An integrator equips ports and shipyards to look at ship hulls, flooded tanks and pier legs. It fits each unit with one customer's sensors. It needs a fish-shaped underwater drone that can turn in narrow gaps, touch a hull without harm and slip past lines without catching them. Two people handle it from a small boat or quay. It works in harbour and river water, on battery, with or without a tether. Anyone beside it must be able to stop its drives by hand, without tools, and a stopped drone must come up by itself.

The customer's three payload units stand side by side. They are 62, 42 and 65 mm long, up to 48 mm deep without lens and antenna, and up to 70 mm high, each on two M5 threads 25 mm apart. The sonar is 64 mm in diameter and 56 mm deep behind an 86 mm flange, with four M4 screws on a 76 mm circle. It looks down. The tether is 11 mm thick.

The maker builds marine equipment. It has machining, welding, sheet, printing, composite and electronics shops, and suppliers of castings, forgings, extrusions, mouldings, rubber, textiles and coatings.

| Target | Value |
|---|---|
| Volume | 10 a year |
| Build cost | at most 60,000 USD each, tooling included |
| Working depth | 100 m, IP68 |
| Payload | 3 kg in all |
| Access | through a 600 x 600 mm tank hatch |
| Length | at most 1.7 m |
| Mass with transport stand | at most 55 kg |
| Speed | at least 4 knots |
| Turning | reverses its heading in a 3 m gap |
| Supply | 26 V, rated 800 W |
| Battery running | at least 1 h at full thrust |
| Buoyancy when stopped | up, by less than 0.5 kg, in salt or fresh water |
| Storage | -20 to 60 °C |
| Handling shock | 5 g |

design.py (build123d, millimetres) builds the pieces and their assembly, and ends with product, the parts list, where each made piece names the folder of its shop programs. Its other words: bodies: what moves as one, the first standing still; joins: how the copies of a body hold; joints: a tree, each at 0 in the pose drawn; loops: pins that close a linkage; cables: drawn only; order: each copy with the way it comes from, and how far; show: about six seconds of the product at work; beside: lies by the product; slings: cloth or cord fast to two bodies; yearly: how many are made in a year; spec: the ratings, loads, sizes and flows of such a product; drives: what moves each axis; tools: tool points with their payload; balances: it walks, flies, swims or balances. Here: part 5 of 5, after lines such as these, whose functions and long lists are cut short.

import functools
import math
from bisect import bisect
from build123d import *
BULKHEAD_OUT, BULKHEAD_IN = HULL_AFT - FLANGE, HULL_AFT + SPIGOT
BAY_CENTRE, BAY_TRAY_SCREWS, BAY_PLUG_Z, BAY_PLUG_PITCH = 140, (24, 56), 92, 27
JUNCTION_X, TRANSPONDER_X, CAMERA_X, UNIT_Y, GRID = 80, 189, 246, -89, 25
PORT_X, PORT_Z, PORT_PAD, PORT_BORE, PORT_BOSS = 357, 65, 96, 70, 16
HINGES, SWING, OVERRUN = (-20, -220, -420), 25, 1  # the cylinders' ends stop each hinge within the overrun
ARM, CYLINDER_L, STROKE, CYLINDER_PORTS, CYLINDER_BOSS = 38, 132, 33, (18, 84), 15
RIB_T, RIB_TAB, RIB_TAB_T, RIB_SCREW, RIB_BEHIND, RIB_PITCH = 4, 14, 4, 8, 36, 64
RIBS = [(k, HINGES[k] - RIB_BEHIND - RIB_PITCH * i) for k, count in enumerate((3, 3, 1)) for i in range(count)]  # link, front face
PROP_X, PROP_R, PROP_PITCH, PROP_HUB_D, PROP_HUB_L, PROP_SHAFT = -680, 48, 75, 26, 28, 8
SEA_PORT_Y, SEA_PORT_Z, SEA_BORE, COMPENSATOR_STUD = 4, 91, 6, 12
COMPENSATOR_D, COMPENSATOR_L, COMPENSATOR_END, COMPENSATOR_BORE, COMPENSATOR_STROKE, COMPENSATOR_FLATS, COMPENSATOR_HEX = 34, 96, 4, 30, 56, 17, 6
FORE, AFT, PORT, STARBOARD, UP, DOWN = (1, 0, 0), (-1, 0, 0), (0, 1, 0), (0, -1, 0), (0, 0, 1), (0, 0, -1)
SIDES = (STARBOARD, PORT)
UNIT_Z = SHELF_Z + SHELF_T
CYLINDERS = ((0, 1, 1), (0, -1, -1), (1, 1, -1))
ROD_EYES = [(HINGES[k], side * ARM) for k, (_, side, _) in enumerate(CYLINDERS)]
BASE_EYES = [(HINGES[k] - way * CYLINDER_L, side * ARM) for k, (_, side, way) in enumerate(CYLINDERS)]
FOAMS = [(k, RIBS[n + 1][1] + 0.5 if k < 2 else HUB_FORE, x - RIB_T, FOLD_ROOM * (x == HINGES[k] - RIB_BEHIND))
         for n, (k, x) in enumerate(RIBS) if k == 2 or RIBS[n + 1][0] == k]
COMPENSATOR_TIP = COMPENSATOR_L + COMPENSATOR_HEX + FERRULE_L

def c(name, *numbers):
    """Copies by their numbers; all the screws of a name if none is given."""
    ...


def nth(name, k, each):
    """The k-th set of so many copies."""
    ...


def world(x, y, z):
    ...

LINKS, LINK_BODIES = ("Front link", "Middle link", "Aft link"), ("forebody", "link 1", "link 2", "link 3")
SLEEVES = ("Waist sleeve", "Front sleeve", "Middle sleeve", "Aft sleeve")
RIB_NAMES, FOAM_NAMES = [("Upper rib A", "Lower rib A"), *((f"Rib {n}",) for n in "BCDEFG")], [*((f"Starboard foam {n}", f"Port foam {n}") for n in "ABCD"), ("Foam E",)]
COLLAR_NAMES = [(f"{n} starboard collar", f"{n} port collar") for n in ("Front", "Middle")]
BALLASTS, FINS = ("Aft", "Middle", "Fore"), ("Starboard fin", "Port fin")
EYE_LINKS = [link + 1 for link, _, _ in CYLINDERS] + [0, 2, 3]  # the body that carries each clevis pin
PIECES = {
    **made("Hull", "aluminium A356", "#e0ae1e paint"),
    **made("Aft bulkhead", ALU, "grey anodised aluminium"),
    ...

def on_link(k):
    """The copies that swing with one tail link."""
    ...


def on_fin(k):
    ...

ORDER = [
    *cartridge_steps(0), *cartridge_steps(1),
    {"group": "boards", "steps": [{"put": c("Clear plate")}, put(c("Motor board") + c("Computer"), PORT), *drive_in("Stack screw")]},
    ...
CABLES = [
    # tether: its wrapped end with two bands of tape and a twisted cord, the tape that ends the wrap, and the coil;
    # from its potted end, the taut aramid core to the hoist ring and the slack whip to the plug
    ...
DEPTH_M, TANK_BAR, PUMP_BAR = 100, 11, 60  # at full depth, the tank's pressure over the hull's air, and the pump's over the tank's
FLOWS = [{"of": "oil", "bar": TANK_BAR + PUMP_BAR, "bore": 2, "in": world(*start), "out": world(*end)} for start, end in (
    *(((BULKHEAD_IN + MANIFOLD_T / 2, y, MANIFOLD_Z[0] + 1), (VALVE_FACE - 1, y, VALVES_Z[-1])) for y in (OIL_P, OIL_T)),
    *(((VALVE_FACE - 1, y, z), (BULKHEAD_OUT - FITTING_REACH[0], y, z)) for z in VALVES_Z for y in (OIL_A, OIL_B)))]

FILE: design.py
# The compensator: from the flooded tail to the back of its piston, and from the piston's face to its hose.
FLOWS += [{"of": of, "bar": TANK_BAR, "bore": 3, "in": world(start, SEA_PORT_Y, SEA_PORT_Z), "out": world(end, SEA_PORT_Y, SEA_PORT_Z)} for of, start, end in (
    ("sea water", BULKHEAD_OUT + 1, BULKHEAD_IN + 2 * COMPENSATOR_END), ("oil", BULKHEAD_IN + COMPENSATOR_L - 2 * COMPENSATOR_END, BULKHEAD_IN + COMPENSATOR_TIP - 1))]

product = {
    "name": "BIOSwimmer tuna-shaped underwater inspection vehicle",
    "yearly": 10,
    "pieces": PIECES,
    "bodies": {
        "forebody": c("Hull") + c(SLEEVES[0]),
        **{LINK_BODIES[k + 1]: on_link(k) for k in range(3)},
        **{f"{part} {n}": c(f"Cylinder {part}", n) + nth("Banjo", n - 1, 2) * (part == "barrel") for n in (1, 2, 3) for part in ("barrel", "rod")},
        **{FINS[k].lower(): on_fin(k) for k in range(2)},
        "propeller": c("Propeller") + c("Thruster shaft") + c("Drive pin") + c("Propeller washer") + c("Propeller nut"),
    },
    "joins": [
        *([f"Hinge bush-{n}", f"{('Yoke', *LINKS)[(n - 1) // 2]}-1", "press"] for n in range(1, 7)),
        *([f"Hinge magnet-{k + 1}", f"Hinge pin-{2 * k + 1}", "glue"] for k in range(3)),
        *([f"Clevis clip-{n}", f"Clevis pin-{n}", "snap"] for n in range(1, 7)),
        *([f"Bearing inner ring-{n}", f"Fin shaft-{(n + 1) // 2}", "press"] for n in range(1, 5)),
        *([f"Shaft seal-{n}", f"Cartridge housing-{(n + 1) // 2}", "press"] for n in range(1, 5)),
        *([f"Lead sleeve-{n}", f"Motor plate-{n}", "press"] for n in (1, 2)),
        *([f"Encoder ring-{n}", f"Fin shaft-{n}", "glue"] for n in (1, 2)),
        ["Foam E-1", "Rib G-1", "glue"], ["Nose float-1", "Nose-1", "glue"], *([probe, "Hull-1", "glue"] for probe in c("Leak probe", 1, 2)),
        *([f"{name}-1", f"{RIB_NAMES[RIBS.index((k, fore + RIB_T))][0]}-1", "glue"] for names, (k, _, fore, _) in zip(FOAM_NAMES[:4], FOAMS) for name in names),
        *([f"{name}-1", rib, "glue"] for names, rib in zip(COLLAR_NAMES, ("Upper rib A-1", "Rib D-1")) for name in names),
        ["Fore ballast fill-1", "Fore ballast shell-1", "glue"],
        ["Drive pin-1", "Thruster shaft-1", "press"], *([dowel, "Hull-1", "press"] for dowel in c("Bulkhead dowel", 1, 2)),
        ["Stop magnet-1", "Dorsal fin-1", "glue"], ["Stop switch-1", "Hull-1", "glue"],
        ["Dorsal O-ring-1", "Hull-1", "press"],
        *([f"{a}-1", f"{b}-1", "sew"] for a in ("Head skin", SLEEVES[0]) for b in ("Port skin", "Belly skin", "Back skin")),
        *([f"{a}-1", f"{b}-1", "sew"] for a, b in (("Port skin", "Belly skin"), ("Port skin", "Back skin"), ("Bay flap", "Belly skin"), *zip(SLEEVES, SLEEVES[1:]))),
        ["Skin snap-1", "Head skin-1", "sew"], ["Hem band-1", "Aft sleeve-1", "tie"],
        *(["Strap-1", copy, "tie"] for copy in c("Port skin") + c("Cradle rod", 3, 4)),
    ],
    "joints": [
        *({"name": f"tail {k + 1}", "type": "hinge", "on": LINK_BODIES[k], "moves": LINK_BODIES[k + 1], "at": world(HINGES[k], 0, 0), "axis": UP, "range": [-SWING, SWING]} for k in range(3)),
        *({"name": FINS[k].lower(), "type": "hinge", "on": "forebody", "moves": FINS[k].lower(), "at": world(PORT_X, SIDES[k][1] * PORT_PAD, PORT_Z), "axis": PORT, "range": [-45, 45]} for k in range(2)),
        {"name": "propeller", "type": "hinge", "on": "link 3", "moves": "propeller", "at": world(PROP_X, 0, 0), "axis": AFT},  # a positive turn drives ahead
        *({"name": f"swivel {k + 1}", "type": "hinge", "on": LINK_BODIES[link + 1], "moves": f"barrel {k + 1}", "at": world(*BASE_EYES[k], 0), "axis": UP} for k, (link, _, _) in enumerate(CYLINDERS)),
        *({"name": f"stroke {k + 1}", "type": "slide", "on": f"barrel {k + 1}", "moves": f"rod {k + 1}", "at": world(BASE_EYES[k][0] + way * 85, BASE_EYES[k][1], 0),
           "axis": [way, 0, 0], "range": [-STROKE / 2, STROKE / 2]} for k, (_, _, way) in enumerate(CYLINDERS)),
    ],
    "loops": [{"between": [f"rod {k + 1}", LINK_BODIES[EYE_LINKS[3 + k]]], "at": world(*ROD_EYES[k], 0), "axis": UP} for k in range(3)],
    # At 6 MPa a cylinder pulls with 1,410 N, its weaker way, on an arm of 38 mm at mid-swing and 34 at the ends; friction takes a tenth.
    # A hinge takes 1.1 l/min at full speed, and a swimming wave 2 l/min in all. The brake is the shut valve's trapped oil.
    # The thruster gives 330 W of its 400; the 28 cm2 of its can that lie bare in the stream shed the rest with a rise of 10 K.
    "drives": [
        *({"joint": f"tail {n}", "by": [f"Cylinder barrel-{n}", f"Cylinder rod-{n}"], "rated": 43, "peak": 48, "speed": 90, "brake": True} for n in (1, 2, 3)),
        *({"joint": FINS[k].lower(), "by": [f"Gear motor-{k + 1}", f"Gear motor output-{k + 1}"], "rated": 4, "peak": 6, "speed": 120} for k in range(2)),
        {"joint": "propeller", "by": ["Thruster motor-1", "Thruster shaft-1"], "rated": 0.9, "peak": 1.5, "speed": 21000},
    ],
    "tools": [{"on": "Payload shelf-1", "at": world(BAY_CENTRE, UNIT_Y, UNIT_Z), "payload_kg": 3}],
    "balances": True,
    "beside": c("Bay cover"),
    "slings": [[f"{SLEEVES[k]}-1", LINK_BODIES[k], LINK_BODIES[k + 1]] for k in range(3)],
    "cables": CABLES,
    "order": ORDER,
    "show": [
        {"move": {"propeller": 720, "starboard fin": 30, "port fin": 30, "tail 1": 12, "tail 2": 6, "tail 3": -14}, "seconds": 0.9, "steady": True},
        {"move": {"propeller": 1440, "starboard fin": 10, "port fin": 10, "tail 1": -12, "tail 2": -6, "tail 3": 14}, "seconds": 0.9, "steady": True},
        {"move": {"propeller": 2160, "starboard fin": -30, "port fin": -30, "tail 1": 12, "tail 2": 16, "tail 3": 0}, "seconds": 0.9, "steady": True},
        {"move": {"propeller": 2880, "starboard fin": 40, "port fin": -40, "tail 1": 25, "tail 2": 25, "tail 3": 25}, "seconds": 0.9},
        {"move": {"propeller": 4320, "starboard fin": -40, "port fin": 40, "tail 1": -25, "tail 2": -25, "tail 3": -25}, "seconds": 1.6},
        {"move": {"propeller": 5040, "starboard fin": 0, "port fin": 0, "tail 1": 0, "tail 2": 0, "tail 3": 0}, "seconds": 1},
    ],
    "spec": {"grams": 47000, "size": [1500, None, None], "volts": 26, "watts": 800, "ip": 68, "depth_m": DEPTH_M, "flows": FLOWS,
             "loads": [{"in": "Manifold-1", "bar": TANK_BAR + PUMP_BAR}, *({"joint": f"tail {n}", "newton_metres": 43} for n in (1, 2, 3))]},
}
